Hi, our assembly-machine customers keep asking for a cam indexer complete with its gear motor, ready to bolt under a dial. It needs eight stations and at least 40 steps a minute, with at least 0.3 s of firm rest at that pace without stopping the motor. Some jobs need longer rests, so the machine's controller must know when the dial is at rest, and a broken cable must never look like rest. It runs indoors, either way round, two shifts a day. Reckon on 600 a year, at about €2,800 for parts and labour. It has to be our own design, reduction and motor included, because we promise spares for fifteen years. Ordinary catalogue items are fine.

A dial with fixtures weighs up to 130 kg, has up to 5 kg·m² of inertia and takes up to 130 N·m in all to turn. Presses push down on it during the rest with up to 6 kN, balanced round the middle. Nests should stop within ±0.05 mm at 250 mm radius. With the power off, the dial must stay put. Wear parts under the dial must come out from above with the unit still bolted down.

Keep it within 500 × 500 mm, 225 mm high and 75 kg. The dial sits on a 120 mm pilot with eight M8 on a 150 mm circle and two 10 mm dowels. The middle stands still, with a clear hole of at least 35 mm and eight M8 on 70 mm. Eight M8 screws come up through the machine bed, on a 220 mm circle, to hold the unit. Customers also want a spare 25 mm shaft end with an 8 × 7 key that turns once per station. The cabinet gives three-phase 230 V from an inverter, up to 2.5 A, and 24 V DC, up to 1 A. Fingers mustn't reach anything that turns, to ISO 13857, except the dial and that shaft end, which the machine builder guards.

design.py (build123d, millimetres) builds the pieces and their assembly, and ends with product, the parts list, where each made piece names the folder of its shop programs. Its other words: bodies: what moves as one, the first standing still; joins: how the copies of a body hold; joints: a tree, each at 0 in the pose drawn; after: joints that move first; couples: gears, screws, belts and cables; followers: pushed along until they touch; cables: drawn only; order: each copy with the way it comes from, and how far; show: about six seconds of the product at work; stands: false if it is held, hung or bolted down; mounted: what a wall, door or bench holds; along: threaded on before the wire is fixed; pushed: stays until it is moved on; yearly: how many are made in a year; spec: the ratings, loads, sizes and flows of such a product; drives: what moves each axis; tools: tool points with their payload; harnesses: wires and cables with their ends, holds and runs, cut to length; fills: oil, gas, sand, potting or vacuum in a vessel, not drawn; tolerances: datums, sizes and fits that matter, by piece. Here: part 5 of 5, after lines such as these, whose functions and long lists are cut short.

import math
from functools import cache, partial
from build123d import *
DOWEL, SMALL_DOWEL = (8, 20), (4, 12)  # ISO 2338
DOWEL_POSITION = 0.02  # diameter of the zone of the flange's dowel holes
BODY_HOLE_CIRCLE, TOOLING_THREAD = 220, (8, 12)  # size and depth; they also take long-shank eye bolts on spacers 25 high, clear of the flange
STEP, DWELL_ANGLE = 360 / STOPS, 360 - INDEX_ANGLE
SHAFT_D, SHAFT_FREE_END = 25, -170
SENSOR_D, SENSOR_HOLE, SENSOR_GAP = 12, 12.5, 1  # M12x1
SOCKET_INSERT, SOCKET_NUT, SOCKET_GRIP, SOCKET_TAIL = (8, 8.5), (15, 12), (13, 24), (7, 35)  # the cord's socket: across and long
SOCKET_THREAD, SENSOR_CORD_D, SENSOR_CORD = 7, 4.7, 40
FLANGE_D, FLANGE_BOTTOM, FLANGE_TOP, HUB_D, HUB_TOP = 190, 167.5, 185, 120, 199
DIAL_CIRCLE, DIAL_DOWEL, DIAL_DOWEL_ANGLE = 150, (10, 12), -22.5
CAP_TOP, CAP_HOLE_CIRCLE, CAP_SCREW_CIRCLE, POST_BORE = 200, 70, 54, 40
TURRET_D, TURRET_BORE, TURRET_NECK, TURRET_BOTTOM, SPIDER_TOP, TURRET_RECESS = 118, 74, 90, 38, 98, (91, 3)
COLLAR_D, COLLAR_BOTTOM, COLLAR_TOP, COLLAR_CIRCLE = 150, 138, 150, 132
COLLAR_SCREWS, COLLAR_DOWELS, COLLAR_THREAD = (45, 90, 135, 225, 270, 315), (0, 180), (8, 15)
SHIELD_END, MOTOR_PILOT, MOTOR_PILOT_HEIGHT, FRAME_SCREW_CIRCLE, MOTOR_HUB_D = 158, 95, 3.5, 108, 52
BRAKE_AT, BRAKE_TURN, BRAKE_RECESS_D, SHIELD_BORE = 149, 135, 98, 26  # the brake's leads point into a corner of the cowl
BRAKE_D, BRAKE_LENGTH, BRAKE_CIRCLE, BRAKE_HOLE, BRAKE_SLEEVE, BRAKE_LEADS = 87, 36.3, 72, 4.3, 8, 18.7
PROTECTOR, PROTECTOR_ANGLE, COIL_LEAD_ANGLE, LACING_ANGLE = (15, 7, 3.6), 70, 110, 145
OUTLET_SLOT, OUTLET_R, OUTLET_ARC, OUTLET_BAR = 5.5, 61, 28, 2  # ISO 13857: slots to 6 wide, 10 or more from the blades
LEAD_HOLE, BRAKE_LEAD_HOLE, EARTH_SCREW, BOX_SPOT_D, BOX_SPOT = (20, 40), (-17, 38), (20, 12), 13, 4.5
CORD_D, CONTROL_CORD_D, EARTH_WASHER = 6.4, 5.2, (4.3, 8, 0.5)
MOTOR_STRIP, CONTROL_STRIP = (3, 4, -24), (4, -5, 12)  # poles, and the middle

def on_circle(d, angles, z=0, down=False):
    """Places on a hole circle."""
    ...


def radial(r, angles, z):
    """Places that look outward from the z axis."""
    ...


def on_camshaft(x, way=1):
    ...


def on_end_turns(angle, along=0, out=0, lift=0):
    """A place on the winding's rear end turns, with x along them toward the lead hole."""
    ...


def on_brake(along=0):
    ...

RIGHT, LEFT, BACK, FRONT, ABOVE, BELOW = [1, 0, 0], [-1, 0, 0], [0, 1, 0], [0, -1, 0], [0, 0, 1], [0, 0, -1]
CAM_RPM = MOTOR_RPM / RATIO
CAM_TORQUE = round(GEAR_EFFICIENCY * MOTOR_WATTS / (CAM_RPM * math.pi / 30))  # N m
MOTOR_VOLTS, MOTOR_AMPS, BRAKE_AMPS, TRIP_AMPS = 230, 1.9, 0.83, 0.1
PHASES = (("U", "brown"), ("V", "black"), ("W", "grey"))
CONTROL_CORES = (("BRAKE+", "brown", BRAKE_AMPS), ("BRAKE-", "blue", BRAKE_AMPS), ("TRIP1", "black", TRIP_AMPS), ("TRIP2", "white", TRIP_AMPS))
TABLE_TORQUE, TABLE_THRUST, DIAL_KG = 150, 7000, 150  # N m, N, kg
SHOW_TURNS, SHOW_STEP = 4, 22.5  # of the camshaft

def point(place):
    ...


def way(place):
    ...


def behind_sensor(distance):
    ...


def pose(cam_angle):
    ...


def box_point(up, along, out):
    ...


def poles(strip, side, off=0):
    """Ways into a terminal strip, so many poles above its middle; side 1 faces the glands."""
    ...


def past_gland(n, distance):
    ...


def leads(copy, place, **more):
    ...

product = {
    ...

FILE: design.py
    # Supply 3 x 230 V 50 Hz, 1.9 A, from an inverter and contactor, fused at 6 A, in the machine's cabinet: a 4 x 0.75 cord to U, V, W and the earth screw.
    # Supply 24 V DC, fused at 2 A, by a 4 x 0.34 cord to the control strip. Poles 1 and 2 open the brake (0.83 A, switched with the contactor, over a varistor).
    # Poles 3 and 4 put the thermal protector in the contactor's self-holding circuit: a trip cuts motor and brake coil, and only the start button restores them.
    # Supply 24 V DC, 20 mA, from the controller's input card: a 3 x 0.34 cord to the dwell sensor (pin 1 plus, 3 minus, 4 high in the dwell).
    # The cords run on to the cabinet; they end here just outside the machine
    "harnesses": [
        {"name": "Motor leads", "after": "Strip screw-1",
         "ends": {"coils": leads("Stator winding-1", on_end_turns(COIL_LEAD_ANGLE, lift=0.8) * Rot(0, 55, 0)),
                  "protector": leads("Thermal protector-1", on_end_turns(PROTECTOR_ANGLE, PROTECTOR[0] / 2, lift=PROTECTOR[2] / 2) * Rot(0, 90, 0)),
                  "phases": poles(MOTOR_STRIP, -1), "trip": poles(CONTROL_STRIP, 1, 1)},
         "holds": {"lacing": {"by": "tape", "on": "Stator winding-1", "at": point(on_end_turns(LACING_ANGLE, lift=2.6)),
                              "along": way(on_end_turns(LACING_ANGLE) * Rot(0, 90, 0))},
                   "fork": {"at": box_point(LEAD_HOLE[0], LEAD_HOLE[1] - 1, 13), "along": [-1, -0.3, 0]}},
         "runs": [["coils", 25, "lacing"], ["protector", 45, "lacing"], ["lacing", 48, box_point(*LEAD_HOLE, -12), box_point(*LEAD_HOLE, 6), "fork"],
                  ["fork", 27, "trip"], ["fork", 110, box_point(17, 10, 25), box_point(8, -24, 23), box_point(4, -45, 17), "phases"]],
         "wires": [*[[net, f"coils.{n}", f"phases.{n}", f"0.5 mm2 {colour} silicone", MOTOR_AMPS] for n, (net, colour) in enumerate(PHASES, 1)],
                   *[[net, f"protector.{n}", f"trip.{n}", "0.5 mm2 white silicone", amps] for n, (net, _, amps) in enumerate(CONTROL_CORES[2:], 1)]]},
        {"name": "Brake leads", "after": "Brake screw-1",
         "ends": {"brake": leads("Brake body-1", on_brake() * radial(BRAKE_D / 2, [0], BRAKE_LEADS)[0]), "poles": poles(CONTROL_STRIP, 1, -1)},
         "holds": {"grommet": {"by": "Brake grommet-1", "at": box_point(*BRAKE_LEAD_HOLE, BOX_SPOT / 2), "along": LEFT}},
         "runs": [{"via": ["brake", 65, point(on_brake(SHIELD_END - BRAKE_AT) * Pos(OUTLET_R, 0)), point(on_brake() * Pos(OUTLET_R + 1, 0)), "grommet"], "cover": "sleeve"}, ["grommet", 20, "poles"]],
         "wires": [[net, f"brake.{n}", f"poles.{n}", "AWG22 red silicone", amps] for n, (net, _, amps) in enumerate(CONTROL_CORES[:2], 1)]},
        {"name": "Supply cord", "after": "Cable gland-1",
         "ends": {"supply": {"by": "open", "at": past_gland(0, 50.5), "out": FRONT}, "jacket": {"by": "strip", "at": past_gland(0, -11.5), "along": FRONT},
                  "poles": poles(MOTOR_STRIP, 1),
                  "earth": {"on": "Earth screw-1", "by": "ring M4", "at": box_point(*EARTH_SCREW, BOX_SPOT + EARTH_WASHER[2]), "out": FRONT, "row": LEFT}},
         "holds": {"gland": {"by": "Cable gland-1", "at": past_gland(0, 13.5), "along": BACK}},
         "runs": [["supply", 37, "gland", 25, "jacket"], ["jacket", 65, box_point(13, 12, 17), "poles"], ["jacket", 70, box_point(20, -5, 19), "earth"]],
         "cables": [{"kind": "4x0.75 cable", "d": CORD_D, "from": "supply", "to": "jacket",
                     "cores": [*[[net, f"{n}", f"{n}", colour, MOTOR_AMPS] for n, (net, colour) in enumerate(PHASES, 1)], ["PE", "4", "4", "green-yellow", 0]]}],
         "wires": [*[[net, f"jacket.{n}", f"poles.{n}", f"0.75 mm2 {colour}", MOTOR_AMPS] for n, (net, colour) in enumerate(PHASES, 1)],
                   ["PE", "jacket.4", "earth.1", "0.75 mm2 green-yellow"]]},
        {"name": "Control cord", "after": "Control gland-1",
         "ends": {"control": {"by": "open", "at": past_gland(1, 50.5), "out": FRONT}, "jacket": {"by": "strip", "at": past_gland(1, -11.5), "along": FRONT},
                  "poles": poles(CONTROL_STRIP, -1)},
         "holds": {"gland": {"by": "Control gland-1", "at": past_gland(1, 13.5), "along": BACK}},
         "runs": [["control", 37, "gland", 25, "jacket"], ["jacket", 80, box_point(-9, 12, 23), box_point(-8, -9, 17), "poles"]],
         "cables": [{"kind": "4x0.34 cable", "d": CONTROL_CORD_D, "from": "control", "to": "jacket",
                     "cores": [[net, f"{n}", f"{n}", colour, amps] for n, (net, colour, amps) in enumerate(CONTROL_CORES, 1)]}],
         "wires": [[net, f"jacket.{n}", f"poles.{n}", f"0.34 mm2 {colour}", amps] for n, (net, colour, amps) in enumerate(CONTROL_CORES, 1)]},
        {"name": "Sensor cord", "after": "Sensor socket-1",
         "ends": {"sensor": {"on": "Dwell sensor-1", "drawn": "Sensor socket-1", "by": "M12 4", "at": behind_sensor(SOCKET_TAIL[1]), "out": BACK},
                  "control": {"by": "open", "at": behind_sensor(SOCKET_TAIL[1] + SENSOR_CORD), "out": FRONT}},
         "runs": [["sensor", SENSOR_CORD, "control"]],
         "cables": [{"kind": "3x0.34 cable", "d": SENSOR_CORD_D, "from": "sensor", "to": "control",
                     "cores": [["+24V", "1", "1", "brown", 0.02], ["0V", "3", "2", "blue", 0.01], ["DWELL", "4", "3", "black", 0.01]]}]},
    ],
    "show": [{"move": pose(SHOW_STEP * (k + 1)), "seconds": round(SHOW_STEP / (6 * CAM_RPM), 3), "steady": True}
             for k in range(round(SHOW_TURNS * 360 / SHOW_STEP))],
    "tolerances": {"Output flange": {  # its dowels are placed from the seat and the pilot bore
        "general": "ISO 2768-mK", "datums": [[0, (TURRET_NECK + COLLAR_CIRCLE) / 4, 0], [0, TURRET_NECK / 2, DOWEL[1] / 4]],
        "features": [{"at": point(hole), "size": "H7", "position": DOWEL_POSITION} for hole in on_circle(COLLAR_CIRCLE, COLLAR_DOWELS, DOWEL[1] / 4)]}},
    "stands": False,
    "mounted": ["Housing-1"],
    "spec": {
        "size": [438, 442, CAP_TOP],
        "grams": 64000,
        "volts": MOTOR_VOLTS, "watts": 450,
        "work": [{"drive": "cam", "by": "motor", "out": "table", "travel": STEP, "newtons": 1000 * TABLE_TORQUE, "rated": 1000 * CAM_TORQUE}],
        "mates": [["Input shaft-1", f"keyed shaft {SHAFT_D}", point(on_camshaft(SHAFT_FREE_END)), LEFT], ["Output flange-1", f"PCD {DIAL_CIRCLE}"],
                  ["Post cap-1", f"PCD {CAP_HOLE_CIRCLE}"], ["Housing-1", f"PCD {BODY_HOLE_CIRCLE}"], ["Hollow shaft-1", f"keyed hub {SHAFT_D}"],
                  ["Sensor bracket-1", f"sensor bracket M{SENSOR_D}"], ["Dwell sensor-1", "M12 male", behind_sensor(0), BACK]],
        "loads": [{"joint": "table", "newton_metres": TABLE_TORQUE},
                  {"on": "Output flange-1", "newtons": TABLE_THRUST, "way": BELOW, "at": [0, 0, FLANGE_TOP]}],
    },
}
